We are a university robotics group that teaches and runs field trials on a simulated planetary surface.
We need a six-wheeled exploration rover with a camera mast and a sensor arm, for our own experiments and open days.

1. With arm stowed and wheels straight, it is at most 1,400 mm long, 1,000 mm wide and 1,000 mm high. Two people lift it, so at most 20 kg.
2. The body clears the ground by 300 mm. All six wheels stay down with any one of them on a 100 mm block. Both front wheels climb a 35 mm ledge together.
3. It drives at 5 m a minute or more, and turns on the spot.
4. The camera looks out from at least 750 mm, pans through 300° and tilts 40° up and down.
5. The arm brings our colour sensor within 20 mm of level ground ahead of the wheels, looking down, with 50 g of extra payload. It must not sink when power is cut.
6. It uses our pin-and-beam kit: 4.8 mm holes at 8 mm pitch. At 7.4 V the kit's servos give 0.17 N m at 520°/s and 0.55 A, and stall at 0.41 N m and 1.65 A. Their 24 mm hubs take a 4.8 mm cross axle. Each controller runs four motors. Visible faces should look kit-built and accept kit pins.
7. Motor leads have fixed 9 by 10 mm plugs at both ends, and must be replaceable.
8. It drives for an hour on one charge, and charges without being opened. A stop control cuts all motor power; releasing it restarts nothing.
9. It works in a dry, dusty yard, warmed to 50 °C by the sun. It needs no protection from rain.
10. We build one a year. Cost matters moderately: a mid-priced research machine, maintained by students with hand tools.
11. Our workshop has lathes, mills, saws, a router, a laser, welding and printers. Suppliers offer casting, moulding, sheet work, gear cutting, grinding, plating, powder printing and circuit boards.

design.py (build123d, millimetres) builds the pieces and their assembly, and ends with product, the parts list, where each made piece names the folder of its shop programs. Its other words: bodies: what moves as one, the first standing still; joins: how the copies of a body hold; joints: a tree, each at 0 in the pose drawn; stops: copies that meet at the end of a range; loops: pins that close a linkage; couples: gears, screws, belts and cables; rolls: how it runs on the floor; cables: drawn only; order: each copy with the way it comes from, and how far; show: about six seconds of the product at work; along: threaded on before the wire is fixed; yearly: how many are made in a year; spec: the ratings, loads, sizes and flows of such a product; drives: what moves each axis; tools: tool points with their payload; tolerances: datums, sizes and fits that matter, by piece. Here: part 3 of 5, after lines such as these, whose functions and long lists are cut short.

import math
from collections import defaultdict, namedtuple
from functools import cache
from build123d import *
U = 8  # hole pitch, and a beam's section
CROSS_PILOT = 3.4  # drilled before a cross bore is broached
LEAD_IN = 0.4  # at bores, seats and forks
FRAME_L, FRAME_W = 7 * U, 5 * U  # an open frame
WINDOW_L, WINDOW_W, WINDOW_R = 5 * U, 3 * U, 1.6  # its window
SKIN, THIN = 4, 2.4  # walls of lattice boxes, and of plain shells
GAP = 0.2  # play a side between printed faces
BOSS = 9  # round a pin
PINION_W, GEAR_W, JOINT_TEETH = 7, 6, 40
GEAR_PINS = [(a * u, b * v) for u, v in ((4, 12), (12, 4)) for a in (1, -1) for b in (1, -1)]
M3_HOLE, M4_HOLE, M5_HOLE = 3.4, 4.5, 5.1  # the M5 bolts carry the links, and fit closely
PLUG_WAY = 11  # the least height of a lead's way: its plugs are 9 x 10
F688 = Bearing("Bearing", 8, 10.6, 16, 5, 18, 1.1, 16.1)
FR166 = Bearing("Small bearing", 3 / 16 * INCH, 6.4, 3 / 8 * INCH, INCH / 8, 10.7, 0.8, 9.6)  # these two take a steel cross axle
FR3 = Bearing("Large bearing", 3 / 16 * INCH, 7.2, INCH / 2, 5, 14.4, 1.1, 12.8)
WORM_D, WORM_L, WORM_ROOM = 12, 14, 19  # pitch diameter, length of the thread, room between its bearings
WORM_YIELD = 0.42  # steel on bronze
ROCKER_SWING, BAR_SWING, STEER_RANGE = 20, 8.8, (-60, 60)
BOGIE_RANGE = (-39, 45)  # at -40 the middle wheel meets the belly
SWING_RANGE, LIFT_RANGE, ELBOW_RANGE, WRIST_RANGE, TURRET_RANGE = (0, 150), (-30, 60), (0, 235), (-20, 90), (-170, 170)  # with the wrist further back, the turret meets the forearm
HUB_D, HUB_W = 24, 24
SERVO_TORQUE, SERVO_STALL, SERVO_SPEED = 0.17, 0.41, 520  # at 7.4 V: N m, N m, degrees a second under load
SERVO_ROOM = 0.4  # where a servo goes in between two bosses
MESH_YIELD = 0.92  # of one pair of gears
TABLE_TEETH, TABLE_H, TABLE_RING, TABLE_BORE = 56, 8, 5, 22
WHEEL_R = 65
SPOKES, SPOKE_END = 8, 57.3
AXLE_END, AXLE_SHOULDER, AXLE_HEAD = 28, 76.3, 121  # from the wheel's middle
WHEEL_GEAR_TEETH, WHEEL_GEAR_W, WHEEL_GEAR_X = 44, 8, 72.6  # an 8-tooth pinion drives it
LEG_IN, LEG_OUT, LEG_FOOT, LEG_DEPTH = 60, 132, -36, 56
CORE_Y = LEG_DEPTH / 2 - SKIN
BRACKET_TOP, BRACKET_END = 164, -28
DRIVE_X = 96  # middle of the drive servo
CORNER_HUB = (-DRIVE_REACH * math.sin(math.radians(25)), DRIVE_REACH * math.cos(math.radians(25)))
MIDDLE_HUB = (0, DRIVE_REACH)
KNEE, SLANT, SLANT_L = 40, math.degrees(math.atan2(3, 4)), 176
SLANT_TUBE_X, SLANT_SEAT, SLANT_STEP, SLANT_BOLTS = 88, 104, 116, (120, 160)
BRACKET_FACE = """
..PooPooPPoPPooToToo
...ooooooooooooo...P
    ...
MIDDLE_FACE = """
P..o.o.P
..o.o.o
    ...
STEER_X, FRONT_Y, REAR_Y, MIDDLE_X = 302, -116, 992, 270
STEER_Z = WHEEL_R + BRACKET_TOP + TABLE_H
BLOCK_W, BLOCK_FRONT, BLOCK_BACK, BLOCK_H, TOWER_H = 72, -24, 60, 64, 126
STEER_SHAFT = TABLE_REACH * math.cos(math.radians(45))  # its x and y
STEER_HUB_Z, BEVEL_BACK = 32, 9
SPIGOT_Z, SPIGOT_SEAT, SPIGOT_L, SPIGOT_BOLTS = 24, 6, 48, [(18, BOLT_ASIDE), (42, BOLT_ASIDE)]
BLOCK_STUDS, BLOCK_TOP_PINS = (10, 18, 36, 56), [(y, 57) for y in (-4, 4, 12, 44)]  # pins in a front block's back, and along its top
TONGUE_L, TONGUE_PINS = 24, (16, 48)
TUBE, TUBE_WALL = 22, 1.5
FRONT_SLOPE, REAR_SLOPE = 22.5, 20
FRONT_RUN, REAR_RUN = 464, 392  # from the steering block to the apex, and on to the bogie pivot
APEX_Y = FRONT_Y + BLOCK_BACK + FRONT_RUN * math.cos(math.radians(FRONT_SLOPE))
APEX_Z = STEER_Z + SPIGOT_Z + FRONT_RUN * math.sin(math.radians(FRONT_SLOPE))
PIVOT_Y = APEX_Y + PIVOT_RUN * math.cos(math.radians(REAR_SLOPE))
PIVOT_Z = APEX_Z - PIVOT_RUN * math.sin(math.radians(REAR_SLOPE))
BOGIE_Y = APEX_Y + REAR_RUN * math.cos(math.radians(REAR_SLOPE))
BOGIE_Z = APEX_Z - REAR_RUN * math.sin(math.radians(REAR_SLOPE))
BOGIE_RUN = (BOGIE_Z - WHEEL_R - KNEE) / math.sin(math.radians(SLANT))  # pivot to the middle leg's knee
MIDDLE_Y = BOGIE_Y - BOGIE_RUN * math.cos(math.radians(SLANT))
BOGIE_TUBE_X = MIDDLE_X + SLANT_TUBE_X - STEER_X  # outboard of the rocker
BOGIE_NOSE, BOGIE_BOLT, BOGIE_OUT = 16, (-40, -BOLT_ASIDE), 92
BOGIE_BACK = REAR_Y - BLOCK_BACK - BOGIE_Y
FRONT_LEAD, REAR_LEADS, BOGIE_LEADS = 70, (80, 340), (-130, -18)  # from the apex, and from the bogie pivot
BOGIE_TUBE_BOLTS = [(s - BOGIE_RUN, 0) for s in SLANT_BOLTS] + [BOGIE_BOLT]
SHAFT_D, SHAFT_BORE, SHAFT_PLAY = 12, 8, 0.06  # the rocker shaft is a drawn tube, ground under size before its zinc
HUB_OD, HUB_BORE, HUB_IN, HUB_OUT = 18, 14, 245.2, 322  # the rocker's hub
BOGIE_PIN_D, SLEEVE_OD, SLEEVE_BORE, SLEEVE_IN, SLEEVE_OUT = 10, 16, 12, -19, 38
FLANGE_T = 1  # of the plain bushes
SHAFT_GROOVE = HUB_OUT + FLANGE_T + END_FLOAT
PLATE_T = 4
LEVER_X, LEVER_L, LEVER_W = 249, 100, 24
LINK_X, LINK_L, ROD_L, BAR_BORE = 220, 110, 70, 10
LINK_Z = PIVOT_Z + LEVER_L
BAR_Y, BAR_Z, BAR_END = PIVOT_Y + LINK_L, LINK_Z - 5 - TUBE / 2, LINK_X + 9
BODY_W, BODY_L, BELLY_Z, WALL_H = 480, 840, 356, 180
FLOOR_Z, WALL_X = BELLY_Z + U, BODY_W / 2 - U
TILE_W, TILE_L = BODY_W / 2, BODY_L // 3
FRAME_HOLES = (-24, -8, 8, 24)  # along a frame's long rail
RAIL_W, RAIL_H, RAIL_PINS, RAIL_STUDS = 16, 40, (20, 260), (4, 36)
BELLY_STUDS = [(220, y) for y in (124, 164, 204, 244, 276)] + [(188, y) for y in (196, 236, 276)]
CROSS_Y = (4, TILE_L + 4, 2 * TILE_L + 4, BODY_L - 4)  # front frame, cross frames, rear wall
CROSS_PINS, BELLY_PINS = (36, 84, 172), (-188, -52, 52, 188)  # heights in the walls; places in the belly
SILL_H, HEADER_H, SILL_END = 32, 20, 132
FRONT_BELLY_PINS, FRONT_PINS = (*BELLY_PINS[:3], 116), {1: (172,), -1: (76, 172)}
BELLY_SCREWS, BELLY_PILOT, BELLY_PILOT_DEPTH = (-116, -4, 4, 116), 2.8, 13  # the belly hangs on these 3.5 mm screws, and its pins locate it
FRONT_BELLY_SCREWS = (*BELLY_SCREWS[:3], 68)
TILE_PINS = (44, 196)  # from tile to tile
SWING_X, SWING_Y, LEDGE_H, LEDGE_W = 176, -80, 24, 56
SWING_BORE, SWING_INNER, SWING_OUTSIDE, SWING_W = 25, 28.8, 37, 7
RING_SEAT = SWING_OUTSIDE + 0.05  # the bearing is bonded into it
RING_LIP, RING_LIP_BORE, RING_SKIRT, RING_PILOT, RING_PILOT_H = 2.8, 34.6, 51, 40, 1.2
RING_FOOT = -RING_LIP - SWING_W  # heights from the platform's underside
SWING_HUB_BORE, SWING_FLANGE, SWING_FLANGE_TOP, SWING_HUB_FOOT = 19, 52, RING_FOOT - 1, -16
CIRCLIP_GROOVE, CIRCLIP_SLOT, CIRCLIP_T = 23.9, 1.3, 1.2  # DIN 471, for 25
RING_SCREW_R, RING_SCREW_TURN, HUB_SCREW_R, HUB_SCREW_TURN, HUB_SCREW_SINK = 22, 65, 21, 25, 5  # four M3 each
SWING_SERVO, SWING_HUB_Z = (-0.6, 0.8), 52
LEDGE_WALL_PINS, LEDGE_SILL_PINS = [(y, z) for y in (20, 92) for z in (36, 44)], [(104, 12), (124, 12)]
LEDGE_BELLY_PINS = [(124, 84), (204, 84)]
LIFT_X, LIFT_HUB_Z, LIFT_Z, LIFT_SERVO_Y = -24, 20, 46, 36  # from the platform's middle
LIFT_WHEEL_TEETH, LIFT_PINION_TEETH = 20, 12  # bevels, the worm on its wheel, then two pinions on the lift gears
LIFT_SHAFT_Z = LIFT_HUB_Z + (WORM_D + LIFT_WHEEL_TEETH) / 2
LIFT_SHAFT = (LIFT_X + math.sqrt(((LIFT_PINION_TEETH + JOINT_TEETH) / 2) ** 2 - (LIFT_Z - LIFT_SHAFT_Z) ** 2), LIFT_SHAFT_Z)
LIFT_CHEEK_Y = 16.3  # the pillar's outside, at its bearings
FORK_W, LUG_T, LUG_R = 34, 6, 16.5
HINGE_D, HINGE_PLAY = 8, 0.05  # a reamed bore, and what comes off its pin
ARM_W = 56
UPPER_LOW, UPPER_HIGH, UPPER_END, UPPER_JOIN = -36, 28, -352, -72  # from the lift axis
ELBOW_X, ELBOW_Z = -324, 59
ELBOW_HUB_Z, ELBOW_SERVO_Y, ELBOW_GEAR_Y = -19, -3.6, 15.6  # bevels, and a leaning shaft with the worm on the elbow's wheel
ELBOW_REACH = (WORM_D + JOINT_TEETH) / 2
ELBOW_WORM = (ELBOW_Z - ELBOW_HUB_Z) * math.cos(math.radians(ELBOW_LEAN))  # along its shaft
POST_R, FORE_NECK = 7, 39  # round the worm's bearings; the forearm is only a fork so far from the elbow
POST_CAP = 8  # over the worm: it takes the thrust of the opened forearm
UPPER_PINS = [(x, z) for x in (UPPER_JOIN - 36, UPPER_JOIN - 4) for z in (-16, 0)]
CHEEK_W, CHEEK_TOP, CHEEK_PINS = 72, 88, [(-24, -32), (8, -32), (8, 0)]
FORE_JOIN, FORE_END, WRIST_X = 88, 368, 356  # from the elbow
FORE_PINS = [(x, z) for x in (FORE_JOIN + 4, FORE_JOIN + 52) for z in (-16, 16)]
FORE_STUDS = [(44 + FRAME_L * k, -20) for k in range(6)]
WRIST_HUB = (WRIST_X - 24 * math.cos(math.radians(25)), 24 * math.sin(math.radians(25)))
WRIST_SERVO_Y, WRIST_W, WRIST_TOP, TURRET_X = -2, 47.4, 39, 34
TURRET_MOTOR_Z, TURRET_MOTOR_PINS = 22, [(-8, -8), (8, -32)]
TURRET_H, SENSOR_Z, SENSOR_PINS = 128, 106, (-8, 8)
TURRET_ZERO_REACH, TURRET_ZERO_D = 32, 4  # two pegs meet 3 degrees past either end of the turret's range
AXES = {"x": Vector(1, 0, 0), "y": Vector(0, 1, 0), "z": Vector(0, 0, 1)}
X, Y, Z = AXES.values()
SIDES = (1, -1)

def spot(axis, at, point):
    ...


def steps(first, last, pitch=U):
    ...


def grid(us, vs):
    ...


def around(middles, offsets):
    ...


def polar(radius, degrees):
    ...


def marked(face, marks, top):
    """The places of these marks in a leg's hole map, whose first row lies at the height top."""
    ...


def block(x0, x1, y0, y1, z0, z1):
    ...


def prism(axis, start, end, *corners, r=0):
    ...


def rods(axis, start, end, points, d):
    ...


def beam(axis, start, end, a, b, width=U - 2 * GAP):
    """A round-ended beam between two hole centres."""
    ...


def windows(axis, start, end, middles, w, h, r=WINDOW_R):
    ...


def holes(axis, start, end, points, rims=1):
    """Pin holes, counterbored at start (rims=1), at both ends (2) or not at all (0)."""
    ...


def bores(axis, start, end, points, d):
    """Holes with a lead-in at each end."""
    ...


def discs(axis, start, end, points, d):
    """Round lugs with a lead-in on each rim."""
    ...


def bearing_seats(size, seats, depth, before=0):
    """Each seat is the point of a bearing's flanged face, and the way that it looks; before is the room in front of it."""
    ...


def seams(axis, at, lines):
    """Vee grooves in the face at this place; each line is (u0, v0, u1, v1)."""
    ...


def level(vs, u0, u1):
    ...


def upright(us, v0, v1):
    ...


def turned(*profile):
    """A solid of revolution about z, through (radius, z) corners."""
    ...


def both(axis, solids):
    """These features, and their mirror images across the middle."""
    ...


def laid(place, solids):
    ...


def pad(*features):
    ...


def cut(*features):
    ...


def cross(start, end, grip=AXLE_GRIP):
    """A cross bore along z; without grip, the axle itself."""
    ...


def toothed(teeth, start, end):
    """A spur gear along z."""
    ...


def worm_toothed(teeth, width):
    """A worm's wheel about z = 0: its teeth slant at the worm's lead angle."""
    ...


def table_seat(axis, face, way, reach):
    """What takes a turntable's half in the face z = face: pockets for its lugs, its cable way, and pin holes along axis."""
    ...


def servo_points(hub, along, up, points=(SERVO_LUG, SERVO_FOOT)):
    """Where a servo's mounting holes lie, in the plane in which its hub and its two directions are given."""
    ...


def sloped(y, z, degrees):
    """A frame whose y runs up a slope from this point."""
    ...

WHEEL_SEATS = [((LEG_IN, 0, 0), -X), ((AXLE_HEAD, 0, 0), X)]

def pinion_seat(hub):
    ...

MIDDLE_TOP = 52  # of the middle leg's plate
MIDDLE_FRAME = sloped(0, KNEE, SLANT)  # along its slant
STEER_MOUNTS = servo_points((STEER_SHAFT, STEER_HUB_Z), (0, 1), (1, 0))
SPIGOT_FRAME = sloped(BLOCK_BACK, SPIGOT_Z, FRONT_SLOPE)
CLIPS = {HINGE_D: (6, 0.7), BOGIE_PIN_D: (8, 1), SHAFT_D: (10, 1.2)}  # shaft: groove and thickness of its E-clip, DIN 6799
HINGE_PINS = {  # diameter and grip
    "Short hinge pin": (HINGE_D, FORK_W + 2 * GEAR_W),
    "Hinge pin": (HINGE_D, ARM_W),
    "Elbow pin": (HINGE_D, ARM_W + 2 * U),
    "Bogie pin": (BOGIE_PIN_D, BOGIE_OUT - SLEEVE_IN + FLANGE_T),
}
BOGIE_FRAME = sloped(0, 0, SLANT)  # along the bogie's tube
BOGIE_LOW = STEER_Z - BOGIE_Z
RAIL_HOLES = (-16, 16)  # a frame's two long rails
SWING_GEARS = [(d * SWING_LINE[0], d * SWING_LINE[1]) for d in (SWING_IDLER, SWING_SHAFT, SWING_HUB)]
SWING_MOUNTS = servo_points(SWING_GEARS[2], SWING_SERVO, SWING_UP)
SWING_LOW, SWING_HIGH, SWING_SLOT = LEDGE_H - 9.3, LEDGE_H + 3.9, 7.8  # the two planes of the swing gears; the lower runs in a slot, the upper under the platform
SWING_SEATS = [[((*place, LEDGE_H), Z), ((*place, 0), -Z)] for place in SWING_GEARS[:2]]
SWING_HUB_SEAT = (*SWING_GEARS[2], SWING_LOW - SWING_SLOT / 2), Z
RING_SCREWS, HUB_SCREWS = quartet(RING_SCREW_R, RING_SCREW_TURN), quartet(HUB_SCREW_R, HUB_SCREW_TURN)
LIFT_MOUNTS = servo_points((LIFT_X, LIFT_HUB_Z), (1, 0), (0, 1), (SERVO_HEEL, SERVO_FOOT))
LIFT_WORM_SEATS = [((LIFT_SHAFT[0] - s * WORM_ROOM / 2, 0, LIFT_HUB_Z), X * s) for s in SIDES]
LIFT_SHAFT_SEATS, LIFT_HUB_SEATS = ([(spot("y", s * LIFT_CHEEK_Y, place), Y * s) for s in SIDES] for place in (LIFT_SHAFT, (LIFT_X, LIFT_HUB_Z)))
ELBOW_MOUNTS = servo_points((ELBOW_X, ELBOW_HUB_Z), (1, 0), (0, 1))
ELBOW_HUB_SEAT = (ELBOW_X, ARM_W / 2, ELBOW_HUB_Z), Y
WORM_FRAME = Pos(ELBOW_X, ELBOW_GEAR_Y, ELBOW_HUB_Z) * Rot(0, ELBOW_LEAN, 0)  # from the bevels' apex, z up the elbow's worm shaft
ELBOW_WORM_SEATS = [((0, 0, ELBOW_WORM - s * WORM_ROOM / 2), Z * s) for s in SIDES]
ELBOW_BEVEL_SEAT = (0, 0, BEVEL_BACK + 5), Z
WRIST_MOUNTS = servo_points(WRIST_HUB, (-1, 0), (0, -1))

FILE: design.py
@cache
def make_shoulder_ledge():
    """It juts from the body's front corner; the origin lies on the swing axis, on the belly."""
    half, face, wall = LEDGE_W / 2, -SWING_Y, WALL_X - SWING_X
    belly = [(x - SWING_X, y - SWING_Y) for x, y in LEDGE_BELLY_PINS]
    (x, y), low, high = SWING_GEARS[1], SWING_LOW - SWING_SLOT / 2, SWING_LOW + SWING_SLOT / 2
    floor, recess = LEDGE_H + TABLE_H + SWING_HUB_FOOT, SWING_FLANGE / 2 + GAP
    with BuildPart() as ledge:
        pad(block(-half, half, -half, face + U, 0, LEDGE_H), block(SILL_END - SWING_X, wall, face, face + U, 0, LEDGE_H), block(-82, wall, face + U, 178, 0, 16))
        cut(block(-78, wall - U, face + 18, 174, 3, 16))
        pad(prism("x", wall - U, wall, (face, 0), (178, 0), (178, 50), (face + 14, 50), (face, SILL_H - 1)), block(half - 4, half, face, 178, 0, LEDGE_H))
        pad(rods("z", 0, SWING_HUB_Z - HUB_W / 2, SWING_MOUNTS, BOSS + 1), rods("z", 0, U + 1, belly, BOSS))
        pad(rods("z", 0, LEDGE_H, SWING_GEARS[:2], 19), rods("z", 0, low, SWING_GEARS[2:], 16))
        cut(beam("z", low, high, (x, y), (x - 40, y - 30), 40.4), rods("z", low, high, SWING_GEARS[:1], 16), rods("z", low, SILL_H, SWING_GEARS[2:], 13))  # the large gear slides in here
        cut(*(bearing_seats(FR3, seats, LEDGE_H / 2) for seats in SWING_SEATS), bearing_seats(FR166, [SWING_HUB_SEAT], low))
        cut([turned((0, floor), (recess, floor), (recess, LEDGE_H - LEAD_IN), (recess + LEAD_IN, LEDGE_H), (0, LEDGE_H))], rods("z", 3, LEDGE_H, [(0, 0)], SWING_HUB_BORE))
        cut(rods("z", 0, LEDGE_H, HUB_SCREWS, M3_HOLE), rods("z", 0, HUB_SCREW_SINK, HUB_SCREWS, 6.2))
        cut(prism("z", 3, 3 + PLUG_WAY, (-6, 0), (14, 0), (14, 14), (22, 36), (22, face + 20), (4, face + 20), (4, 40), (-6, 16)))  # the leads' tunnel
        cut(
            windows("y", -half, 12 - half, grid((-16, 0, 16), [12]), U, U, 0),
            holes("y", -half, U - half, grid((-16, 0, 16), (4, 20)), 0),
            windows("z", 0, 12, [(-12, 26)], WINDOW_W, 16),
            holes("x", -half, 6 - half, grid(steps(-16, 32, 16), [4]), 0),
            holes("x", half, half - 4, grid(steps(-16, 64, 16), [4]), 0),
            holes("z", SWING_HUB_Z - HUB_W / 2, SWING_HUB_Z - HUB_W - 1, SWING_MOUNTS, 0),
            holes("z", 0, U + 1, belly, 0),
            holes("x", wall, wall - U, [(y - SWING_Y, z) for y, z in LEDGE_WALL_PINS], 0),
            holes("y", face + U, face + 2 * U + 1, [(x - SWING_X, z) for x, z in LEDGE_SILL_PINS], 0),
            both("x", seams("x", half, level((U, 2 * U), -half, 40))),
        )
    return ledge.part


@cache
def make_swing_ring():
    """The platform lies on z = 0, and the lip on the bearing."""
    bore, lip, pilot = RING_SEAT / 2, RING_LIP_BORE / 2, RING_PILOT / 2
    with BuildPart() as ring:
        pad(toothed(TABLE_TEETH, -TABLE_RING, 0), rods("z", RING_FOOT, 0, [(0, 0)], RING_SKIRT))
        add(turned((0, 0), (pilot, 0), (pilot, RING_PILOT_H - LEAD_IN), (pilot - LEAD_IN, RING_PILOT_H), (0, RING_PILOT_H)))
        cut([turned((0, RING_FOOT), (bore + LEAD_IN, RING_FOOT), (bore, RING_FOOT + LEAD_IN), (bore, -RING_LIP), (lip, -RING_LIP), (lip, RING_PILOT_H), (0, RING_PILOT_H))])
        cut(rods("z", RING_FOOT, 0, RING_SCREWS, 3))  # M3
    return ring.part


SWING_HUB_TOP = CIRCLIP_SLOT + 1.7 - RING_LIP


@cache
def make_swing_hub():
    """It is screwed into the ledge; the bearing lies between its shoulder and a circlip, and the leads pass through it."""
    r, bore, groove, shoulder, flange = SWING_BORE / 2, SWING_HUB_BORE / 2, CIRCLIP_GROOVE / 2, SWING_INNER / 2, SWING_FLANGE / 2
    clip = [(r, -RING_LIP), (groove, -RING_LIP), (groove, CIRCLIP_SLOT - RING_LIP), (r, CIRCLIP_SLOT - RING_LIP)]
    nose = [(r, SWING_HUB_TOP - LEAD_IN), (r - LEAD_IN, SWING_HUB_TOP), (bore, SWING_HUB_TOP)]
    with BuildPart() as hub:
        add(turned((bore, SWING_HUB_FOOT), (flange, SWING_HUB_FOOT), (flange, SWING_FLANGE_TOP), (shoulder, SWING_FLANGE_TOP), (shoulder, RING_FOOT), (r, RING_FOOT), *clip, *nose))
        cut(rods("z", SWING_HUB_FOOT, SWING_FLANGE_TOP, HUB_SCREWS, 3))  # M3
    return hub.part


@cache
def make_shoulder_platform():
    """It carries the two lift servos, and between them the pillar that houses the lift's worm."""
    half, inner, pillar = LIFT_SERVO_Y + HUB_W / 2, LIFT_SERVO_Y - HUB_W / 2, FORK_W / 2 - LUG_T - GAP
    lift, hub, front, roof = (LIFT_X, LIFT_Z), (LIFT_X, LIFT_HUB_Z), LIFT_X - 7.5, LIFT_HUB_Z + 7.5
    x, room, slot = LIFT_SHAFT[0], WORM_ROOM / 2, 7.6
    feet = [u for u, _ in LIFT_MOUNTS]
    with BuildPart() as platform:
        pad(prism("y", -LIFT_CHEEK_Y, LIFT_CHEEK_Y, (front, U), (x + 17, U), (x + 17, roof + 1.5), (x + 8, 39), (x - 10, 39), (x - 10, roof), (LIFT_X, roof), (front, LIFT_HUB_Z)))
        pad(rods("y", -LIFT_CHEEK_Y, LIFT_CHEEK_Y, [LIFT_SHAFT], 18), rods("y", -LIFT_CHEEK_Y, LIFT_CHEEK_Y, [hub], 15))
        cut(rods("y", -half, half, [lift], 2 * LUG_R + 1))  # the arm's fork turns here
        pad(prism("y", -pillar, pillar, (front, U), (x, U), (x, LIFT_SHAFT_Z), (LIFT_X + 9, LIFT_Z), (LIFT_X - 9, LIFT_Z)), discs("y", -pillar, pillar, [lift], 19))
        cut(block(LIFT_X - 10, x - room - FR3.width, -BEVEL_BACK - 0.4, BEVEL_BACK + 0.4, U, roof - 0.3))  # the bevels
        cut(block(x - room, x + room, -slot, slot, U, LIFT_Z + U), block(x - 11.6, x + 11.6, -4.2, 4.2, roof + 1.5, LIFT_Z + U))  # worm and wheel
        pad(windows("z", 0, U, [(18, 0)], 100, 2 * half, 3), *(both("y", beam("y", half, half + U, (u, U / 2), (u, z), U)) for u, z in LIFT_MOUNTS))
        cut(bearing_seats(FR3, LIFT_WORM_SEATS + LIFT_SHAFT_SEATS, 9), bearing_seats(FR166, LIFT_HUB_SEATS, 9), bores("y", -pillar, pillar, [lift], HINGE_D))
        cut(rods("z", 0, RING_PILOT_H + GAP, [(0, 0)], RING_PILOT + 2 * GAP), rods("z", 0, U, RING_SCREWS, M3_HOLE))
        cut(rods("z", 0, U, [(0, 0)], SWING_HUB_BORE), block(0, 20, -slot, slot, 0, PLUG_WAY + 0.5))  # the leads pass under the worm
        cut(
            both("y", holes("y", half + U, half, LIFT_MOUNTS) + holes("y", half + U, half - U, grid(feet, [U / 2]))),
            both("y", holes("y", half, half - U, grid([u for u in steps(-24, 64) if u not in feet], [U / 2]))),
            windows("z", 0, U, [(31, 0)], WINDOW_W, WINDOW_L),
            windows("z", 0, U, grid([36], (-30, 30)), 44, 12),
            windows("z", 0, U, [(60, 0)], U, WINDOW_L),
            both("y", rods("y", inner - 1, half, [hub], HUB_D + 1)),
        )
    return platform.part


def arm_box(start, end, low, high, inset=0):
    """A hollow length of arm along x."""
    half = ARM_W / 2 - inset
    pad(block(start, end, -half, half, low + inset, high - inset))
    wall = 3 if inset else SKIN
    cut(block(start, end, wall - half, half - wall, low + inset + wall, high - inset - wall))


def side_holes(points, depth=SKIN + 0.5):
    return both("y", holes("y", ARM_W / 2, ARM_W / 2 - depth, points))


def lugs(half, far, low=-LUG_R, high=LUG_R):
    """A fork round the origin, out to the link at x = far."""
    return both("y", discs("y", half - LUG_T, half, [(0, 0)], 2 * LUG_R) + prism("y", half - LUG_T, half, (0, -16), (far, low), (far, high), (0, 16)))


def hinge_holes(half):
    return both("y", bores("y", half - LUG_T, half, [(0, 0)], HINGE_D)) + holes("y", -half, half, GEAR_PINS, 0)


def upper_frames(middles):
    """The holes and seams of upright frames, and of the rail on top of them."""
    marks = side_holes(grid(around(middles, RAIL_HOLES), steps(UPPER_LOW + 4, 16, 16)) + grid(around(middles, (-U, 0, U)), [UPPER_HIGH - 4]))
    lines = upright([m - FRAME_W / 2 for m in middles[1:]], UPPER_LOW, UPPER_HIGH) + level([UPPER_HIGH - U], middles[0] - 20, middles[-1] + 20)
    return marks + both("y", seams("y", ARM_W / 2, lines))


@cache
def make_upper_arm_root():
    """The origin is the lift axis."""
    end, middle, fit = UPPER_JOIN + FRAME_W, UPPER_JOIN + FRAME_W / 2, SKIN + GAP
    with BuildPart() as root:
        arm_box(UPPER_JOIN - FRAME_W, UPPER_JOIN + 3, UPPER_LOW, UPPER_HIGH, fit)
        pad(block(UPPER_JOIN, end, -ARM_W / 2, ARM_W / 2, UPPER_LOW, UPPER_HIGH))
        cut(block(UPPER_JOIN, end - 5, fit + 3 - ARM_W / 2, ARM_W / 2 - fit - 3, UPPER_LOW + fit + 3, UPPER_HIGH - fit - 3))
        pad(lugs(FORK_W / 2, end, -12, 20), both("y", block(end, end + 7, 24, ARM_W / 2, -12, 20)))
        cut(hinge_holes(FORK_W / 2), windows("x", end - 5, end, [(0, 12)], 20, 16), both("y", windows("y", ARM_W / 2 - SKIN, ARM_W / 2, [(middle, -8)], WINDOW_W, WINDOW_L)))
        inner = grid(around((middle, middle - FRAME_W), (-U, 0, U)), steps(-20, 4)) + UPPER_PINS
        cut(
            upper_frames([middle]),
            both("y", holes("y", ARM_W / 2 - SKIN, 20, inner, 0)),
            side_holes(grid([end + 3.5], steps(-8, 16)), SKIN),
            windows("z", UPPER_LOW, UPPER_HIGH, [(middle - 2, 0), (middle - FRAME_W, 0)], WINDOW_W, 28),
        )
    return root.part


@cache
def make_upper_arm():
    """The origin is the lift axis. Between the cheeks a post carries the elbow's pin and its worm."""
    half, frames, room = ARM_W / 2, steps(UPPER_JOIN - 180, UPPER_JOIN - 20, FRAME_W), WORM_ROOM / 2
    elbow, near, far = (ELBOW_X, ELBOW_Z), ELBOW_SERVO_Y - HUB_W / 2 - SERVO_ROOM, ELBOW_SERVO_Y + HUB_W / 2
    foot, top, web, lug = 44, ELBOW_WORM + room + POST_CAP, -POST_R - 0.6, ELBOW_GEAR_Y - GEAR_W / 2 - 2 * GAP
    opened = Pos(ELBOW_X, 0, ELBOW_Z) * Rot(0, -ELBOW_RANGE[1], 0)
    with BuildPart() as arm:
        arm_box(UPPER_END, UPPER_JOIN, UPPER_LOW, UPPER_HIGH)
        cut(laid(opened, block(0, FORE_END, -half, half, -half, half + 0.5)))  # the opened forearm lies here
        pad(rods("y", -half, near, ELBOW_MOUNTS, BOSS), rods("y", far, half, ELBOW_MOUNTS, BOSS))
        post = block(-POST_R, POST_R + 0.5, web, POST_R, foot, top) + block(-POST_R, POST_R, -POST_R, half - ELBOW_GEAR_Y, BEVEL_BACK + 0.6, ELBOW_BEVEL_SEAT[0][2])
        post += prism("y", web - 14, web, (POST_R + 0.5, foot), (POST_R + 0.5, top), (-POST_R, top), (-ELBOW_REACH, ELBOW_WORM + 10), (-ELBOW_REACH - 7, ELBOW_WORM - 7), (-POST_R, foot))
        pad(laid(WORM_FRAME, post), discs("y", -lug, lug, [elbow], 21))
        cut(block(ELBOW_X + FORE_NECK - 3, ELBOW_X + FORE_NECK, -half, half, ELBOW_Z, CHEEK_TOP))  # the forearm's fork passes the cap's corner as it goes on
        cut(laid(WORM_FRAME, windows("x", -U, U, [(web + room, ELBOW_WORM)], WORM_ROOM, WORM_ROOM)), bores("y", -lug, lug, [elbow], HINGE_D))
        cut(laid(WORM_FRAME, bearing_seats(FR166, ELBOW_WORM_SEATS, 24) + bearing_seats(FR166, [ELBOW_BEVEL_SEAT], 4.4)), bearing_seats(FR166, [ELBOW_HUB_SEAT], SKIN))
        cut(
            windows("y", -half, half, grid(frames[1:], [-8]), WINDOW_W, WINDOW_L),
            windows("y", -half, half, [(frames[0], -4)], WINDOW_W, 32) + windows("y", -half, half, [(frames[0] - 28, -12)], U, 32),
            windows("z", UPPER_LOW, UPPER_HIGH, grid(steps(-216, -104, FRAME_L), [0]), WINDOW_L, 28),
            windows("z", UPPER_LOW, UPPER_LOW + SKIN, grid((-324, -272), [0]), WINDOW_L, 28),
        )
        cut(
            upper_frames(frames),
            both("y", holes("y", half, 0, ELBOW_MOUNTS) + holes("y", half, half - SKIN, [(ELBOW_X + x, z) for x, z in CHEEK_PINS], 0)),
            holes("z", UPPER_LOW, UPPER_LOW + SKIN, grid(steps(-276, -84, 16), (-19, 19)), 0),
        )
    return arm.part


@cache
def make_elbow_cheek():
    """Three frames, one above another; its outside faces -y, and the origin lies under the elbow on the lift axis's level."""
    half, panels = CHEEK_W / 2, (-16, 24, 66)
    with BuildPart() as cheek:
        pad(windows("y", -U, 0, [(0, (UPPER_LOW + CHEEK_TOP) / 2)], CHEEK_W, CHEEK_TOP - UPPER_LOW, 2))
        cut(windows("y", -U, -SKIN, grid([0], panels), WINDOW_L, WINDOW_W))
        pad(rods("y", -U, 0, [(0, ELBOW_Z)], 15))
        cut(bores("y", -U, 0, [(0, ELBOW_Z)], HINGE_D), prism("x", -half, half, (0, CHEEK_TOP - 0.8), (0, CHEEK_TOP), (-0.8, CHEEK_TOP)))  # a lead-in for the forearm
        rails = grid(FRAME_HOLES, (-32, 0, 8, 40, 48, 84))
        cut(
            holes("y", -U, 0, rails),
            holes("y", -SKIN, 0, grid((-14, 14), (-20, -12, 20, 28, 62, 70)) + grid([0], [72]), 0),
            windows("y", -SKIN, 0, [(0, -16)], 16, 16),
            windows("y", -SKIN, 0, [(0, 20)], 16, 12),
            seams("y", -U, upright((U - half, half - U), UPPER_LOW, CHEEK_TOP) + level((4, 44), U - half, half - U)),
        )
    return cheek.part


def fore_frames(middles):
    """The holes and seams of frames that lie along the forearm, between its two rails."""
    marks = side_holes(grid(around(middles, FRAME_HOLES), RAIL_HOLES)) + both("y", holes("y", ARM_W / 2, 22, grid(around(middles, (-16, 0, 16)), (-24, 24)), 0))
    lines = upright([m - FRAME_L / 2 for m in middles[1:]], -28, 28) + level((-20, 20), middles[0] - 28, middles[-1] + 28)
    return marks + both("y", seams("y", ARM_W / 2, lines))


def stud_holes(studs):
    return holes("z", ARM_W / 2, 11, studs, 0)

@cache
def make_forearm_root():
    """The origin is the elbow."""
    half, start, middle = ARM_W / 2 - 0.3, 24, FORE_JOIN - FRAME_L / 2
    fit, fork, wheel = SKIN + GAP, ELBOW_GEAR_Y + POST_R + 2 * GAP, ELBOW_GEAR_Y + GEAR_W / 2
    with BuildPart() as root:
        arm_box(FORE_JOIN - 3, FORE_JOIN + FRAME_L, -28, 28, fit)
        pad(block(start, FORE_JOIN, -half, half, -28, 28), lugs(half, start, -22, 22))
        cut(block(FORE_NECK + 3, FORE_JOIN, fit + 3 - 28, 28 - fit - 3, fit + 3 - 28, 28 - fit - 3), block(-LUG_R, FORE_NECK, -fork, fork, -28, 28))
        pad(discs("y", wheel, half, [(0, 0)], 2 * LUG_R))  # it carries the wheel
        cut(bores("y", -half, -fork, [(0, 0)], HINGE_D), bores("y", wheel, half, [(0, 0)], HINGE_D), holes("y", -half, half, GEAR_PINS, 0))
        cut(windows("x", FORE_NECK, FORE_NECK + 3, [(0, 0)], WINDOW_W, 32), both("y", windows("y", half - SKIN, half, [(middle, 0)], WINDOW_L, WINDOW_W)))
        inner = grid(around((middle, middle + FRAME_L), steps(-16, 16)), (-8, 0, 8)) + FORE_PINS
        cut(
            fore_frames([middle]),
            both("y", holes("y", 24, 20, inner, 0)),
            windows("z", -28, 28, grid((middle + 4, middle + FRAME_L), [0]), WINDOW_L, 28),
            stud_holes(FORE_STUDS[:2]),
        )
    return root.part


@cache
def make_forearm():
    """The origin is the elbow."""
    half, frames = ARM_W / 2, steps(FORE_JOIN + FRAME_L / 2, FORE_END - FRAME_L / 2, FRAME_L)
    with BuildPart() as arm:
        arm_box(FORE_JOIN, FORE_END, -half, half)
        cut(windows("y", -half, half, grid(frames[:-1], [0]), WINDOW_L, WINDOW_W), windows("y", -half, half, [(frames[-1] - 8, 0)], WINDOW_W, WINDOW_W))
        cut(block(WRIST_X - 70, FORE_END, SKIN - half, half - SKIN, -half, 0), block(WRIST_X - 18, FORE_END, SKIN - half, half - SKIN, 0, half))  # the wrist swings here
        pad(rods("y", HUB_W / 2 + WRIST_SERVO_Y, half, WRIST_MOUNTS, BOSS), *(block(x - 4, x + 4, half - SKIN, half, -13, 13) for x, _ in WRIST_MOUNTS[:1]))
        cut(
            windows("z", -half, half, grid(frames[:3], [0]), WINDOW_L, 28),
            both("y", bores("y", half - SKIN, half, [(WRIST_X, 0)], HINGE_D)),
            rods("y", half - SKIN, half, [WRIST_HUB], 11),
        )
        mounts = [Vector(x, 26, z) for x, z in (*WRIST_MOUNTS, WRIST_HUB)]
        cut(
            [h for h in fore_frames(frames) if all((h.center() - m).length > 9 for m in mounts)],
            holes("y", half, 0, WRIST_MOUNTS),
            stud_holes(FORE_STUDS[1:]),
        )
    return arm.part


@cache
def make_wrist():
    """The origin is the wrist's hinge; the turret's motor hangs in it."""
    half, near, far, peg = WRIST_W / 2, TURRET_X - 20, TURRET_X + 20, (TURRET_X - TURRET_ZERO_REACH, 0)
    mounts = [(TURRET_X + x, TURRET_MOTOR_Z + z) for x, z in TURRET_MOTOR_PINS]
    with BuildPart() as wrist:
        pad(block(near, far, -half, half, -18, WRIST_TOP), block(near + 4, far - 4, -20, 20, -34, -18), both("y", beam("y", 12, 20, (far + 3, -10), (far + 3, 30))))
        cut(rods("y", LUG_T - half, half - LUG_T, [(0, 0)], 43))
        pad(lugs(half, near + 1), beam("z", WRIST_TOP - SKIN, WRIST_TOP, peg, (near, 0), 7), rods("z", WRIST_TOP, WRIST_TOP + TABLE_H - 1, [peg], TURRET_ZERO_D))
        cut(block(TURRET_X - 14, TURRET_X + 12.2, -16.2, 16.2, -34, TURRET_MOTOR_Z), laid(Pos(TURRET_X, 0, 0), table_seat("y", WRIST_TOP, -1, half) + rods("z", 0, WRIST_TOP, [(0, 0)], 20)))
        cut(
            hinge_holes(half),
            both("y", holes("y", half, 16, mounts) + windows("y", 16, half, [(TURRET_X, 2)], WINDOW_W - 4, 14) + windows("y", 16, 20, [(TURRET_X, -24)], 16, U)),
            both("y", holes("y", half, half - 6, grid([far - 4], (-14, 2, 18, 34)) + grid([near + 4], (26, 34)))),
            holes("y", -20, 20, grid([far + 3], steps(-10, 30)), 0),
            windows("x", near, far, [(0, TURRET_MOTOR_Z + PLUG_WAY / 2)], 20, PLUG_WAY),  # the sensor's lead leaves here
            windows("x", TURRET_X, far, [(0, 2)], 20, 28),
        )
    return wrist.part


@cache
def make_turret():
    """A stack of frames, with the colour sensor looking forward from its top."""
    with BuildPart() as turret:
        pad(windows("z", 0, U + 1, [(0, 0)], 44, 48, 3), rods("x", -34, 34, [(0, 4.5)], 7.4))
        pad(block(-20, 20, -20, 20, U, 44), block(-28, 28, -22, 22, 46, 54), block(-24, 24, -20, 20, 57, 88), block(-20, 20, -20, 20, 88, TURRET_H))
        pad(both("x", both("y", beam("y", 12, 21, (23.5, 16), (23.5, 38)) + beam("y", 12, 24, (27, 52), (27, 78)) + block(12, 20, 12, 20, 44, 57))))
        pad(both("x", beam("y", -16, 16, (23.5, 32), (38, 32)) + rods("x", 20, 28, [(-12, TURRET_H - U), (12, TURRET_H - U)], 6)), rods("x", -42, -24, [(12, 68)], 6))
        cut(block(-17, 17, -17, 17, 12, 88), block(-12, 12, -20, 20, SENSOR_Z - 12, SENSOR_Z + 12), table_seat("y", 0, 1, 24))
        pad(block(-4.5, 4.5, -11, 11, 0, 12), rods("z", 1 - TABLE_H, 4.5, [(TURRET_ZERO_REACH, 0)], TURRET_ZERO_D))
        cut(block(-4.5 - PLUG_WAY, -4.5, -6, 6, 0, 12))  # the sensor's lead
        cut(cross(0, 9), windows("x", -28, 28, [(0, 72)], 20, 20), windows("y", 17, 20, [(0, 74)], WINDOW_W, 20), windows("z", SENSOR_Z + 12, TURRET_H, [(0, 0)], WINDOW_W, WINDOW_W))
        cut(
            holes("y", -20, -17, grid((-U, 0, U), (20, 28, 36, 79)) + grid(steps(-16, 16), (63, 71))),
            holes("y", 20, 17, grid((-U, 0, U), (20, 28, 36)), 0),
            holes("y", -20, -12, grid((-16, 16), steps(SENSOR_Z - U, SENSOR_Z + U)) + grid((-U, 0, U), (SENSOR_Z - 16, TURRET_H - 5))),
            holes("y", -24, 24, grid((-38, 38, -23.5, 23.5), [32]) + grid((-23.5, 23.5), [16]) + grid((-27, 27), (62, 70, 78)), 0),
            both("x", holes("x", 20, 12, grid(SENSOR_PINS, [SENSOR_Z]))),
        )
    return turret.part


def gear_fixings():
    """A gear runs on its link's hinge pin, and is pinned to the link."""
    return bores("z", -GEAR_W / 2, GEAR_W / 2, [(0, 0)], HINGE_D) + holes("z", -GEAR_W, GEAR_W, GEAR_PINS, 0)


@cache
def make_joint_gear():
    """Of tilt and wrist."""
    with BuildPart() as gear:
        pad(toothed(JOINT_TEETH, -GEAR_W / 2, GEAR_W / 2))
        cut(gear_fixings())
    return gear.part


@cache
def make_lift_gear():
    """A joint gear in steel: the arm's weight would dent aluminium teeth."""
    with BuildPart() as gear:
        add(make_joint_gear())
    return gear.part


@cache
def make_elbow_wheel():
    with BuildPart() as wheel:
        pad(worm_toothed(JOINT_TEETH, GEAR_W))
        cut(gear_fixings())
    return wheel.part


@cache
def make_lift_wheel():
    with BuildPart() as wheel:
        pad(worm_toothed(LIFT_WHEEL_TEETH, PINION_W))
        cut(cross(-PINION_W, PINION_W), rods("z", -PINION_W, PINION_W, [(0, 0)], CROSS_PILOT))
    return wheel.part


WORM_TIP, WORM_ROOT, WORM_END = WORM_D / 2 + 1, WORM_D / 2 - 1.25, (WORM_ROOM - GAP) / 2


def worm_gap(radius):
    """The width of the worm's groove at this radius; the backlash comes off its wheel."""
    return math.pi / 2 + 2 * (radius - WORM_D / 2) * math.tan(math.radians(20))


@cache
def make_worm():
    """Its two necks bear on the inner rings of its bearings."""
    neck, rim = FR166.inner / 2, WORM_TIP + GAP
    end = [(WORM_TIP, WORM_L / 2), (neck, WORM_L / 2), (neck, WORM_END), (0, WORM_END)]
    groove = Face(Wire.make_polygon([(r, 0, s * worm_gap(r) / 2) for r, s in ((WORM_ROOT, -1), (rim, -1), (rim, 1), (WORM_ROOT, 1))]))
    turn = Solid.sweep(groove, Wire([Edge.make_helix(math.pi, math.pi, WORM_D / 2)]), is_frenet=True)
    with BuildPart() as worm:
        add(turned(*[(r, -z) for r, z in end[::-1]], *end))
        for k in range(-3, 3):
            cut([Pos(0, 0, k * math.pi) * turn])
        cut(cross(-WORM_END, WORM_END), rods("z", -WORM_END, WORM_END, [(0, 0)], CROSS_PILOT))
    return worm.part


# ======== Layout: where each copy lies, what it moves with, and the order of assembly

ORIGIN = (0, 0, 0)
PLACES, BODIES = defaultdict(list), defaultdict(list, body=[])
JOINS, JOINTS, STOPS, LOOPS, COUPLES, DRIVES, CABLES = [], [], [], [], [], [], []
Gear = namedtuple("Gear", "copy place teeth joint")
PINS = {12: "Short pin", 16: "Pin", 24: "Long pin"}


def xyz(vector):
    return [round(c, 4) for c in vector]


def copy(piece, body, place):
    PLACES[piece].append(place)
    BODIES[body].append(f"{piece}-{len(PLACES[piece])}")
    return BODIES[body][-1]


def join(one, others, how="press"):
    JOINS.extend([one, other, how] for other in others)


def joint(name, on, place, limits=None, kind="hinge", **more):
    """The body of this name moves about the z axis of place."""
    axis = Plane(place)
    JOINTS.append({"name": name, "type": kind, "on": on, "moves": name, "at": xyz(axis.origin), "axis": xyz(axis.z_dir), **({"range": list(limits)} if limits else {}), **more})


class Unit:
    """A frame, mirrored in x where side is -1, and the steps that assemble what lies in it."""

    def __init__(self, name, body, frame=Location(), side=1):
        self.name, self.body, self.frame, self.side, self.steps = name, body, frame, side, []

    def within(self, frame):
        """The same unit, seen from a frame inside it."""
        inner = Unit(self.name, self.body, self.frame * frame, self.side)
        inner.steps = self.steps
        return inner

    def point(self, point):
        x, y, z = point
        return (self.frame * Pos(self.side * x, y, z)).position

    def way(self, direction):
        return self.point(direction) - self.point(ORIGIN)

    def at(self, point=ORIGIN, z=Z, x=None):
        x = (Y if abs(Vector(z).X) > 0.9 else X) if x is None else x
        return Plane(self.point(point), x_dir=self.way(x), z_dir=self.way(z)).location

    def step(self, copies, *moves):
        """The moves lead from the copies' place outward."""
        ways = [self.way(m) for m in moves]
        how = {"path": [xyz(w) for w in ways]} if len(ways) > 1 else {"from": xyz(ways[0].normalized()), "travel": round(ways[0].length, 1)} if ways else {}
        self.steps.append({"put": list(copies), **how})

    def put(self, piece, place=None, *moves):
        name = copy(piece, self.body, self.frame if place is None else place)
        self.step([name], *moves)
        return name

    def take(self, unit, *moves):
        self.steps.append({"group": unit.name, "steps": unit.steps})
        self.step(["@" + unit.name], *moves)

    def pins(self, length, axis, entry, way, points, between, *onward, body=None, piece=None):
        """Pins, pushed in along way (1 or -1) until their tails lie at entry."""
        out = AXES[axis] * -way
        names = [copy(piece or PINS[length], body or self.body, self.at(spot(axis, entry, p), out)) for p in points]
        for name in names:
            join(name, between)
        self.step(names, out * 40, *onward)
        return names

    def each(self, piece, points, out, travel=30, z=None):
        names = [copy(piece, self.body, self.at(p, out if z is None else z)) for p in points]
        self.step(names, out * travel)
        return names

    def bolts(self, piece, points, out, grip, washer=True):
        """M4 bolts from the face at these points, with a washer and a lock nut behind."""
        lift = 0.8 * washer
        if washer:
            self.each("M4 washer", points, out)
        self.each(piece, [Vector(p) + out * lift for p in points], out, grip + 20)
        self.each("M4 washer", [Vector(p) - out * grip for p in points], -out, 24)
        self.each("M4 lock nut", [Vector(p) - out * (grip + 0.8) for p in points], -out, 24)

    def hinge_pin(self, piece, head, along, clip_from):
        d, grip = HINGE_PINS[piece]
        self.put(piece, self.at(head, along), along * -(grip + 20))
        self.clip(d, Vector(head) + along * (grip + GAP + 0.05), along, clip_from)

    def clip(self, d, point, along, side):
        self.put(f"E-clip {CLIPS[d][0]}", self.at(point, along, -side), side * 24)

    def bearing(self, size, seat, housing, shaft, *moves):
        """Returns its inner ring, which turns with the body shaft."""
        outer, inner = (copy(f"{size.name} {ring} ring", body, self.at(*seat)) for ring, body in (("outer", self.body), ("inner", shaft)))
        join(outer, [housing], "glue")
        self.step([outer, inner], *(moves or [seat[1] * 20]))
        return inner

    def spacers(self, tube, points, along):
        """Each goes in along this way from a point on the tube's face, and a drop of glue keeps it there."""
        join(tube, self.each("Spacer", points, -along, z=along), "glue")

    def servo(self, hub, along, up):
        return copy("Servo case", self.body, Plane(self.point(hub), x_dir=self.way(along), z_dir=self.way(along).cross(self.way(up))).location)

    def turntable(self, place, ring_body, base_body, base_turn, *moves):
        """Returns the ring, as a gear, and the base."""
        ring, base = copy("Turntable ring", ring_body, place), copy("Turntable base", base_body, place * Rot(0, 0, base_turn))
        self.step([ring, base], *moves)
        return Gear(ring, place, TABLE_TEETH, ring_body), base

    def shaft(self, name, point, axis, teeth, mate, piece=None):
        """A body on a hinge of its own, and its gear at this point, turned so that it meshes with mate."""
        own, other = Plane(self.at(point, axis)), Plane(mate.place)
        mate_axis = own.z_dir if abs(own.z_dir.dot(other.z_dir)) > 0.5 else other.z_dir
        line = (own.origin - own.z_dir) - (other.origin - mate_axis)
        outward, back = line - mate_axis * line.dot(mate_axis), own.z_dir * line.dot(own.z_dir) - line
        lead = math.degrees(math.atan2(other.x_dir.cross(outward).dot(mate_axis), other.x_dir.dot(outward)))
        place = Plane(own.origin, x_dir=back, z_dir=own.z_dir).location * Rot(0, 0, (180 + lead * mate.teeth) / teeth)
        return self.meshed(name, piece or f"Gear {teeth}T", place, teeth, mate, mate_axis)

    def worm(self, name, point, axis, wheel):
        """Likewise, for a worm with its middle at this point."""
        own, other = Plane(self.at(point, axis)), Plane(wheel.place)
        outward = own.origin - other.origin
        wheel_axis = other.z_dir * math.copysign(1, other.z_dir.cross(outward).dot(own.z_dir))
        lead = math.degrees(math.atan2(other.x_dir.cross(outward).dot(wheel_axis), other.x_dir.dot(outward)))
        place = Plane(own.origin, x_dir=-outward, z_dir=own.z_dir).location * Rot(0, 0, lead * wheel.teeth)
        return self.meshed(name, "Worm", place, 1, wheel, wheel_axis)

    def meshed(self, name, piece, place, teeth, mate, mate_axis):
        gear = Gear(copy(piece, name, place), place, teeth, name)
        joint(name, self.body, place)
        sense = math.copysign(1, mate_axis.dot(Vector(next(j["axis"] for j in JOINTS if j["name"] == mate.joint))))
        COUPLES.append({"follows": name, "drive": mate.joint, "ratio": -sense * mate.teeth / teeth, "between": [gear.copy, mate.copy]})
        return gear


def keyed(gear, piece, offset, teeth=None):
    """Another piece on the shaft of this gear, so far along it."""
    place = gear.place * Pos(0, 0, offset)
    return Gear(copy(piece, gear.joint, place), place, teeth, gear.joint)


def steel_axle(gear, length, offset, carries=(), rings=()):
    """Its cross drives; two-part epoxy, which the servo's ABS hub bears, keeps it in place in what it carries, and in its bearings' inner rings."""
    name = keyed(gear, f"Steel axle {length}", offset).copy
    join(name, [*(g.copy for g in (gear, *carries)), *rings], "glue")
    return name


def drive(name, motor, ratio, meshes, motors=1, worms=0):
    gain = motors * ratio * MESH_YIELD**meshes * WORM_YIELD**worms
    DRIVES.append({"joint": name, "by": motor, "rated": round(SERVO_TORQUE * gain, 2), "peak": round(SERVO_STALL * gain, 2), "speed": round(SERVO_SPEED / ratio)})


def joint_gear(unit, link, axis, middle, face, piece="Joint gear"):
    """Pins a gear to the link, whose hinge is the unit's origin; the pins go in from the plane at face."""
    place, out = unit.at(AXES[axis] * middle, AXES[axis]), math.copysign(1, face)
    gear = unit.put(piece, place, *([AXES[axis] * 20 * out] if abs(face) < abs(middle) + GEAR_W else [AXES[axis] * -2 * out, X * -60]))
    unit.pins(12, axis, face, -out, GEAR_PINS[::2], [gear, link])
    return Gear(gear, place, JOINT_TEETH, unit.body)


# ---- Wheels and legs

WHEELS = []


def drive_wheel(leg, name, housing, hub, along, up, servo_moves):
    """Bearings, gears, axle and servo of a leg."""
    wheel, rotor, place = f"{name} wheel", f"{name} drive rotor", leg.at(ORIGIN, X, Z)
    joint(wheel, leg.body, leg.at(ORIGIN, X * (1 if leg.way(X).X > 0 else -1)))
    for seat in WHEEL_SEATS:
        leg.bearing(F688, seat, housing, wheel)
    ring = leg.bearing(FR166, pinion_seat(hub), housing, rotor)
    gear = Gear(copy("Wheel gear", wheel, place * Pos(0, 0, WHEEL_GEAR_X)), place * Pos(0, 0, WHEEL_GEAR_X), WHEEL_GEAR_TEETH, wheel)
    leg.step([gear.copy], Y * -60)
    leg.step([copy("Wheel axle", wheel, place)], X * 110)
    pinion = leg.shaft(rotor, (WHEEL_GEAR_X, *hub), X, 8, gear)
    case, output = leg.servo((DRIVE_X, *hub), (0, *along), (0, *up)), keyed(pinion, "Servo hub", DRIVE_X - WHEEL_GEAR_X)
    leg.step([case, output.copy], *servo_moves)
    mounts = servo_points(hub, along, up)
    leg.pins(24, "x", DRIVE_X + 24, -1, mounts, [case, housing])
    leg.pins(24, "x", DRIVE_X - 24, 1, mounts[:1], [case, housing])
    leg.step([pinion.copy], Vector(0, *hub).normalized() * 3, Y * -45)
    leg.step([steel_axle(pinion, 40, DRIVE_X + 6 - WHEEL_GEAR_X, [output], [ring])], X * -55)
    drive(wheel, [case, output.copy], WHEEL_GEAR_TEETH / 8, 1)


def fit_wheel(leg, name):
    wheel = Unit(f"{name} wheel", f"{name} wheel", leg.at(ORIGIN, X, Z))
    drum = wheel.put("Wheel drum")
    spider = wheel.put("Wheel spider", None, Z * 70)
    for k in range(SPOKES):
        wheel.within(Rot(0, 0, 360 * k / SPOKES)).pins(16, "x", SPOKE_END, -1, [(0, 0)], [drum, spider], piece="Stop pin")
    leg.take(wheel, X * -100)
    leg.step([copy("M4 washer", wheel.body, wheel.at(Z * (AXLE_END - 4), -Z))], X * -90)
    leg.step([copy("Wheel screw, thread lock", wheel.body, wheel.at(Z * (AXLE_END - 4.8), -Z))], X * -100)
    WHEELS.append([wheel.body, drum])


def corner(name, carrier, side, y):
    """A steered wheel with its bracket and steering block; returns the unit and the block."""
    front, steering = y < 0, f"{name} steering"
    leg = Unit(f"{name} leg", steering, Pos(side * STEER_X, y, WHEEL_R) * Rot(0, 0, 90 - 90 * side))
    joint(steering, carrier, leg.at(Z * BRACKET_TOP), STEER_RANGE)
    core = leg.put("Bracket core")
    drive_wheel(leg, name, core, CORNER_HUB, (0, 1), (1, 0), [Y * 60])
    ring, base = leg.turntable(leg.at(Z * BRACKET_TOP), steering, carrier, 90, Z * 20)
    for piece, out in (("Bracket plate", -1), ("Bracket plate mirrored", 1)):
        plate = leg.put(piece, leg.at(Y * out * CORE_Y, Y * out, X * -out), Y * out * 20)
        leg.pins(12, "y", out * LEG_DEPTH / 2, -out, marked(BRACKET_FACE, "P", BRACKET_TOP - 4), [plate, core])
        leg.pins(16, "y", out * LEG_DEPTH / 2, -out, marked(BRACKET_FACE, "T", BRACKET_TOP - 4), [plate, core, ring.copy], piece="Blue pin")
    fit_wheel(leg, name)

    unit = Unit(f"{name} corner", carrier, Pos(side * STEER_X, y, STEER_Z) * Rot(0, 0, 0 if front else 180))
    housing = unit.put("Front steering block" if front else "Rear steering block")
    apex = (STEER_SHAFT, STEER_SHAFT, STEER_HUB_Z)
    pinion = unit.shaft(f"{name} steering shaft", (*apex[:2], -4), Z, 8, ring)
    bevel = keyed(pinion, "Bevel gear", STEER_HUB_Z + 4, 12)
    unit.step([bevel.copy], Z * 30, Y * 5, Z * 80)
    unit.step([steel_axle(pinion, 40, 40 - PINION_W / 2, [bevel])], Z * -50)
    unit.step([pinion.copy], Z * -15)
    motor = Unit(f"{name} steering servo", carrier, unit.frame)
    first = motor.shaft(f"{name} steering rotor", apex, X, 12, bevel, "Bevel gear")
    case, output = motor.servo((0, *apex[1:]), Z, Y), keyed(first, "Servo hub", -STEER_SHAFT)
    motor.step([case, output.copy])
    motor.step([steel_axle(first, 24, -4.6, [output])], X * 30)
    motor.step([first.copy], X * 15)
    unit.take(motor, Z * 21, Y * 4, Z * 90)
    unit.pins(16, "x", -20, 1, STEER_MOUNTS, [case, housing])
    drive(steering, [case, output.copy], TABLE_TEETH / 8, 2)
    unit.take(leg, Z * -30)
    for out in SIDES:
        unit.pins(24, "x", out * BLOCK_W / 2, -out, grid((-U, U), [U / 2]), [base, housing])
    if front:
        unit.pins(12, "y", BLOCK_BACK + U, -1, grid([-side * 28], BLOCK_STUDS), [housing])
        unit.pins(12, "x", -side * BLOCK_W / 2, side, BLOCK_TOP_PINS, [housing])
    return unit, housing


def middle_wheel(name, carrier, side):
    leg = Unit(f"{name} leg", carrier, Pos(side * MIDDLE_X, MIDDLE_Y, WHEEL_R), side)
    housing = leg.put(f"{'Left' if side > 0 else 'Right'} middle leg", leg.frame * MIDDLE_FRAME)
    along, up = polar(1, SLANT), polar(1, SLANT + 90)
    drive_wheel(leg, name, housing, MIDDLE_HUB, along, up, [Vector(0, *along) * 16, Vector(0, *up) * 80])
    plate = leg.put("Middle plate", Plane(leg.point(Y * -(CORE_Y + SKIN / 2)), x_dir=X * side, z_dir=Y * -side).location, Y * -20)
    leg.pins(12, "y", -LEG_DEPTH / 2, 1, marked(MIDDLE_FACE, "P", MIDDLE_TOP - 4), [plate, housing])
    fit_wheel(leg, name)
    return leg


# ---- Suspension

PASSIVE = {"holds_by": "load", "lifted": True}


def bushes(unit, piece, housing, ends, point):
    names = [unit.put(piece, unit.at(spot("x", x, point), X * out), X * out * 20) for x, out in zip(ends, (-1, 1))]
    join(housing, names)  # sold over size for an H7 seat, drawn as fitted


def suspension(rover, hand, side, pegs):
    """Rocker, bogie and three wheels of one side."""
    rocker, bogie = f"{hand} rocker", f"{hand} bogie"
    pivot, half = (PIVOT_Y, PIVOT_Z), TUBE / 2
    unit = Unit(rocker, rocker, side=side)
    joint(rocker, "body", Plane(unit.point((HUB_IN, *pivot)), z_dir=X).location, (-ROCKER_SWING, ROCKER_SWING), **PASSIVE)
    joint(bogie, rocker, Plane(unit.point((STEER_X, BOGIE_Y, BOGIE_Z)), z_dir=X).location, BOGIE_RANGE, **PASSIVE)
    rear = unit.put("Rocker rear tube", Pos(side * STEER_X) * sloped(APEX_Y, APEX_Z, -REAR_SLOPE))
    hub = unit.put("Rocker hub", unit.at((HUB_IN, *pivot), X), X * -80)
    spacer = unit.put("Bogie sleeve", unit.at((STEER_X + SLEEVE_IN, BOGIE_Y, BOGIE_Z), X), X * 50)
    lever = unit.put("Differential lever", Plane(unit.point((LEVER_X + PLATE_T * (side < 0), *pivot)), x_dir=Y, z_dir=X).location, X * -20)
    spigot = unit.within(Pos(side * STEER_X, FRONT_Y, STEER_Z) * SPIGOT_FRAME)
    front = spigot.put("Rocker front tube", None, Y * -30)
    # A jig holds hub, sleeve, front tube and the lever's bolt hole on pins for welding; the bush seats are reamed afterwards
    join(rear, [hub, spacer, front], "weld")
    join(lever, [hub], "weld")
    spigot.each("Slot edging", [(0, FRONT_RUN - FRONT_LEAD, -half)], -Z, 12)
    unit.within(PLACES["Rocker rear tube"][-1]).each("Slot edging", [(0, y, half) for y in REAR_LEADS], Z, 12)
    bushes(unit, "Rocker bush", hub, (HUB_IN, HUB_OUT), pivot)
    bushes(unit, "Bogie bush", spacer, (STEER_X + SLEEVE_IN, STEER_X + SLEEVE_OUT), (BOGIE_Y, BOGIE_Z))
    STOPS.extend({"joint": rocker, "at": -way * ROCKER_SWING, "between": [lever, peg]} for way, peg in zip(SIDES, pegs))
    spigot.take(corner(f"front {hand}", rocker, side, FRONT_Y)[0], Y * -70)
    spigot.bolts("M4x30 screw", [(half, *p) for p in SPIGOT_BOLTS], X, TUBE)

    truck = Unit(bogie, bogie, Pos(side * STEER_X, BOGIE_Y, BOGIE_Z), side)
    girder = truck.put(f"{hand.capitalize()} bogie beam")
    slant = truck.within(BOGIE_FRAME)
    tube = Unit(f"{bogie} tube", bogie, slant.frame * Pos(side * BOGIE_TUBE_X))
    tube.spacers(tube.put("Bogie tube"), [(-half, *p) for p in BOGIE_TUBE_BOLTS], X)
    tube.each("Grommet", [(0, y, half) for y in BOGIE_LEADS], Z, 12)
    slant.take(tube, Y * -90)
    slant.bolts("M4x40 screw", [(BOGIE_TUBE_X - half, *BOGIE_BOLT)], -X, TUBE + U, washer=False)
    slant.take(middle_wheel(f"middle {hand}", bogie, side), Y * -90)
    socket = TUBE + 2 * (GAP + 3)
    slant.bolts("M4x35 screw", [(BOGIE_TUBE_X + socket / 2, y - BOGIE_RUN, 0) for y in SLANT_BOLTS], X, socket, washer=False)
    wheel, housing = corner(f"rear {hand}", bogie, side, REAR_Y)
    truck.take(wheel, Y * 50)
    for out in SIDES:
        truck.pins(12, "x", out * BLOCK_W / 2, -out, [(BOGIE_BACK - TONGUE_L / 2, BOGIE_LOW + z) for z in TONGUE_PINS], [girder, housing])
    unit.take(truck, Vector(0, *polar(40, -REAR_SLOPE)))
    ends = Unit(rocker, bogie, truck.frame, side)
    ends.steps = unit.steps
    ends.hinge_pin("Bogie pin", X * (SLEEVE_IN - FLANGE_T - GAP), X, Z)
    STOPS.extend({"joint": bogie, "at": end, "between": [girder, rear]} for end in BOGIE_RANGE)

    rover.take(unit, X * side * 100)
    rover.clip(SHAFT_D, (side * (SHAFT_GROOVE + 0.05), *pivot), X * side, -Z)


def differential_link(rover, hand, side):
    """From the rocker's lever to the bar's end."""
    name, rocker, bar = f"{hand} link", f"{hand} rocker", "differential bar"
    link = Unit(name, name, Pos(side * LINK_X, PIVOT_Y, LINK_Z), side)
    link.put("Link rod", link.at(Y * (LINK_L + ROD_L) / 2, Y))
    for y, out, bore, owner in ((0, -Y, X, rocker), (LINK_L, Y, Z, bar)):
        link.each("M5 nut", [Y * y - out * 27], out, z=-out)
        place = link.at(Y * y, out, bore.cross(out))
        link.step([copy("Rod end", name, place), copy("Rod end ball", owner, place)], out * 30)
    joint(name, rocker, link.at(ORIGIN, Y), (-13, 13), "ball", slack=True)  # loose only about its own length
    LOOPS.append({"type": "ball", "between": [name, bar], "at": xyz(link.point(Y * LINK_L)), "axis": [0, 0, 1]})
    rover.step([copy("M5x45 bolt", rocker, link.at(X * (LEVER_X + PLATE_T - LINK_X), X))], X * side * 55)
    rover.step([copy("Link spacer", rocker, link.at(X * 4, X))], X * side * -50)
    rover.take(link, X * side * -30)
    rover.step([copy("M5 lock nut", rocker, link.at(X * -4, -X))], X * side * -20)
    seat = Vector(0, LINK_L, BAR_Z + TUBE / 2 - LINK_Z)
    rover.step([copy("M5 washer", bar, link.at(seat))], X * side * -30)
    rover.step([copy("M5x40 screw", bar, link.at((0, LINK_L, 4)))], Z * 50)
    for piece, below in (("M5 washer", TUBE), ("M5 lock nut", TUBE + 1)):
        rover.step([copy(piece, bar, link.at(seat - Z * below, -Z))], Z * -15, Y * 28, Z * 100)


# ---- Body


def belly(rover):
    """Returns the tiles, by side and row."""
    tiles = {}
    for side in SIDES:
        for row in range(3):
            place = rover.at((0, TILE_L * (row + (side > 0)), FLOOR_Z), -Z, X * side)
            tiles[side, row] = rover.put("Belly tile", place, *([Y * 30] if tiles else []))
            if row:
                for pin in waiting:
                    join(pin, [tiles[side, row]])
            if row < 2:
                waiting = rover.pins(16, "y", TILE_L * (row + 1) + U, -1, [(side * x, BELLY_Z + U / 2) for x in TILE_PINS], [tiles[side, row]])
    return tiles


def hull(rover, tiles):
    """Returns the frames, and the walls by side."""
    frames, walls = [], {}
    for y, piece in zip(CROSS_Y, ("Front frame", "Cross frame", "Cross frame", "Rear wall")):
        out = 1 if piece == "Rear wall" else -1
        frames.append(rover.put(piece, rover.at((0, y - out * U / 2, FLOOR_Z), Y * out, X * -out), Z * 30))
        belly_pins(rover, tiles, grid(FRONT_BELLY_PINS if y < U else BELLY_PINS, [y]), frames[-1])
        rover.each("Belly screw", [(x, y, BELLY_Z) for x in (FRONT_BELLY_SCREWS if y < U else BELLY_SCREWS)], -Z)
    for side in SIDES:
        walls[side] = rover.put("Side wall", rover.at((side * (WALL_X + U / 2) - U / 2, 0, FLOOR_Z), X), X * side * 30)
        for y, frame in zip(CROSS_Y, frames):
            rover.pins(16, "x", side * BODY_W / 2, -side, [(y, FLOOR_Z + z) for z in (FRONT_PINS[side] if y < U else CROSS_PINS)], [walls[side], frame])
    return frames, walls


def belly_pins(rover, tiles, points, piece):
    for key, tile in tiles.items():
        if own := [(x, y) for x, y in points if (math.copysign(1, x), y // TILE_L) == key]:
            rover.pins(16, "z", BELLY_Z, 1, own, [tile, piece])


def side_rails(rover, tiles, walls):
    for (side, row), tile in tiles.items():
        unit = rover.within(Pos(side * BODY_W / 2, TILE_L * (row + (side < 0)), BELLY_Z) * Rot(0, 0, 90 - 90 * side))
        rail = unit.put("Side rail", None, X * 20)
        for z, other in ((4, tile), (12, walls[side])):
            unit.pins(12, "x", SKIN, -1, grid(RAIL_PINS, [z]), [rail, other])
        if row == 0:
            unit.pins(16, "x", RAIL_W, -1, grid([4 if side > 0 else TILE_L - 4], RAIL_STUDS), [rail], piece="Stop pin")
    rover.pins(16, "z", BELLY_Z, 1, BELLY_STUDS, [tiles[1, 0]], piece="Stop pin")
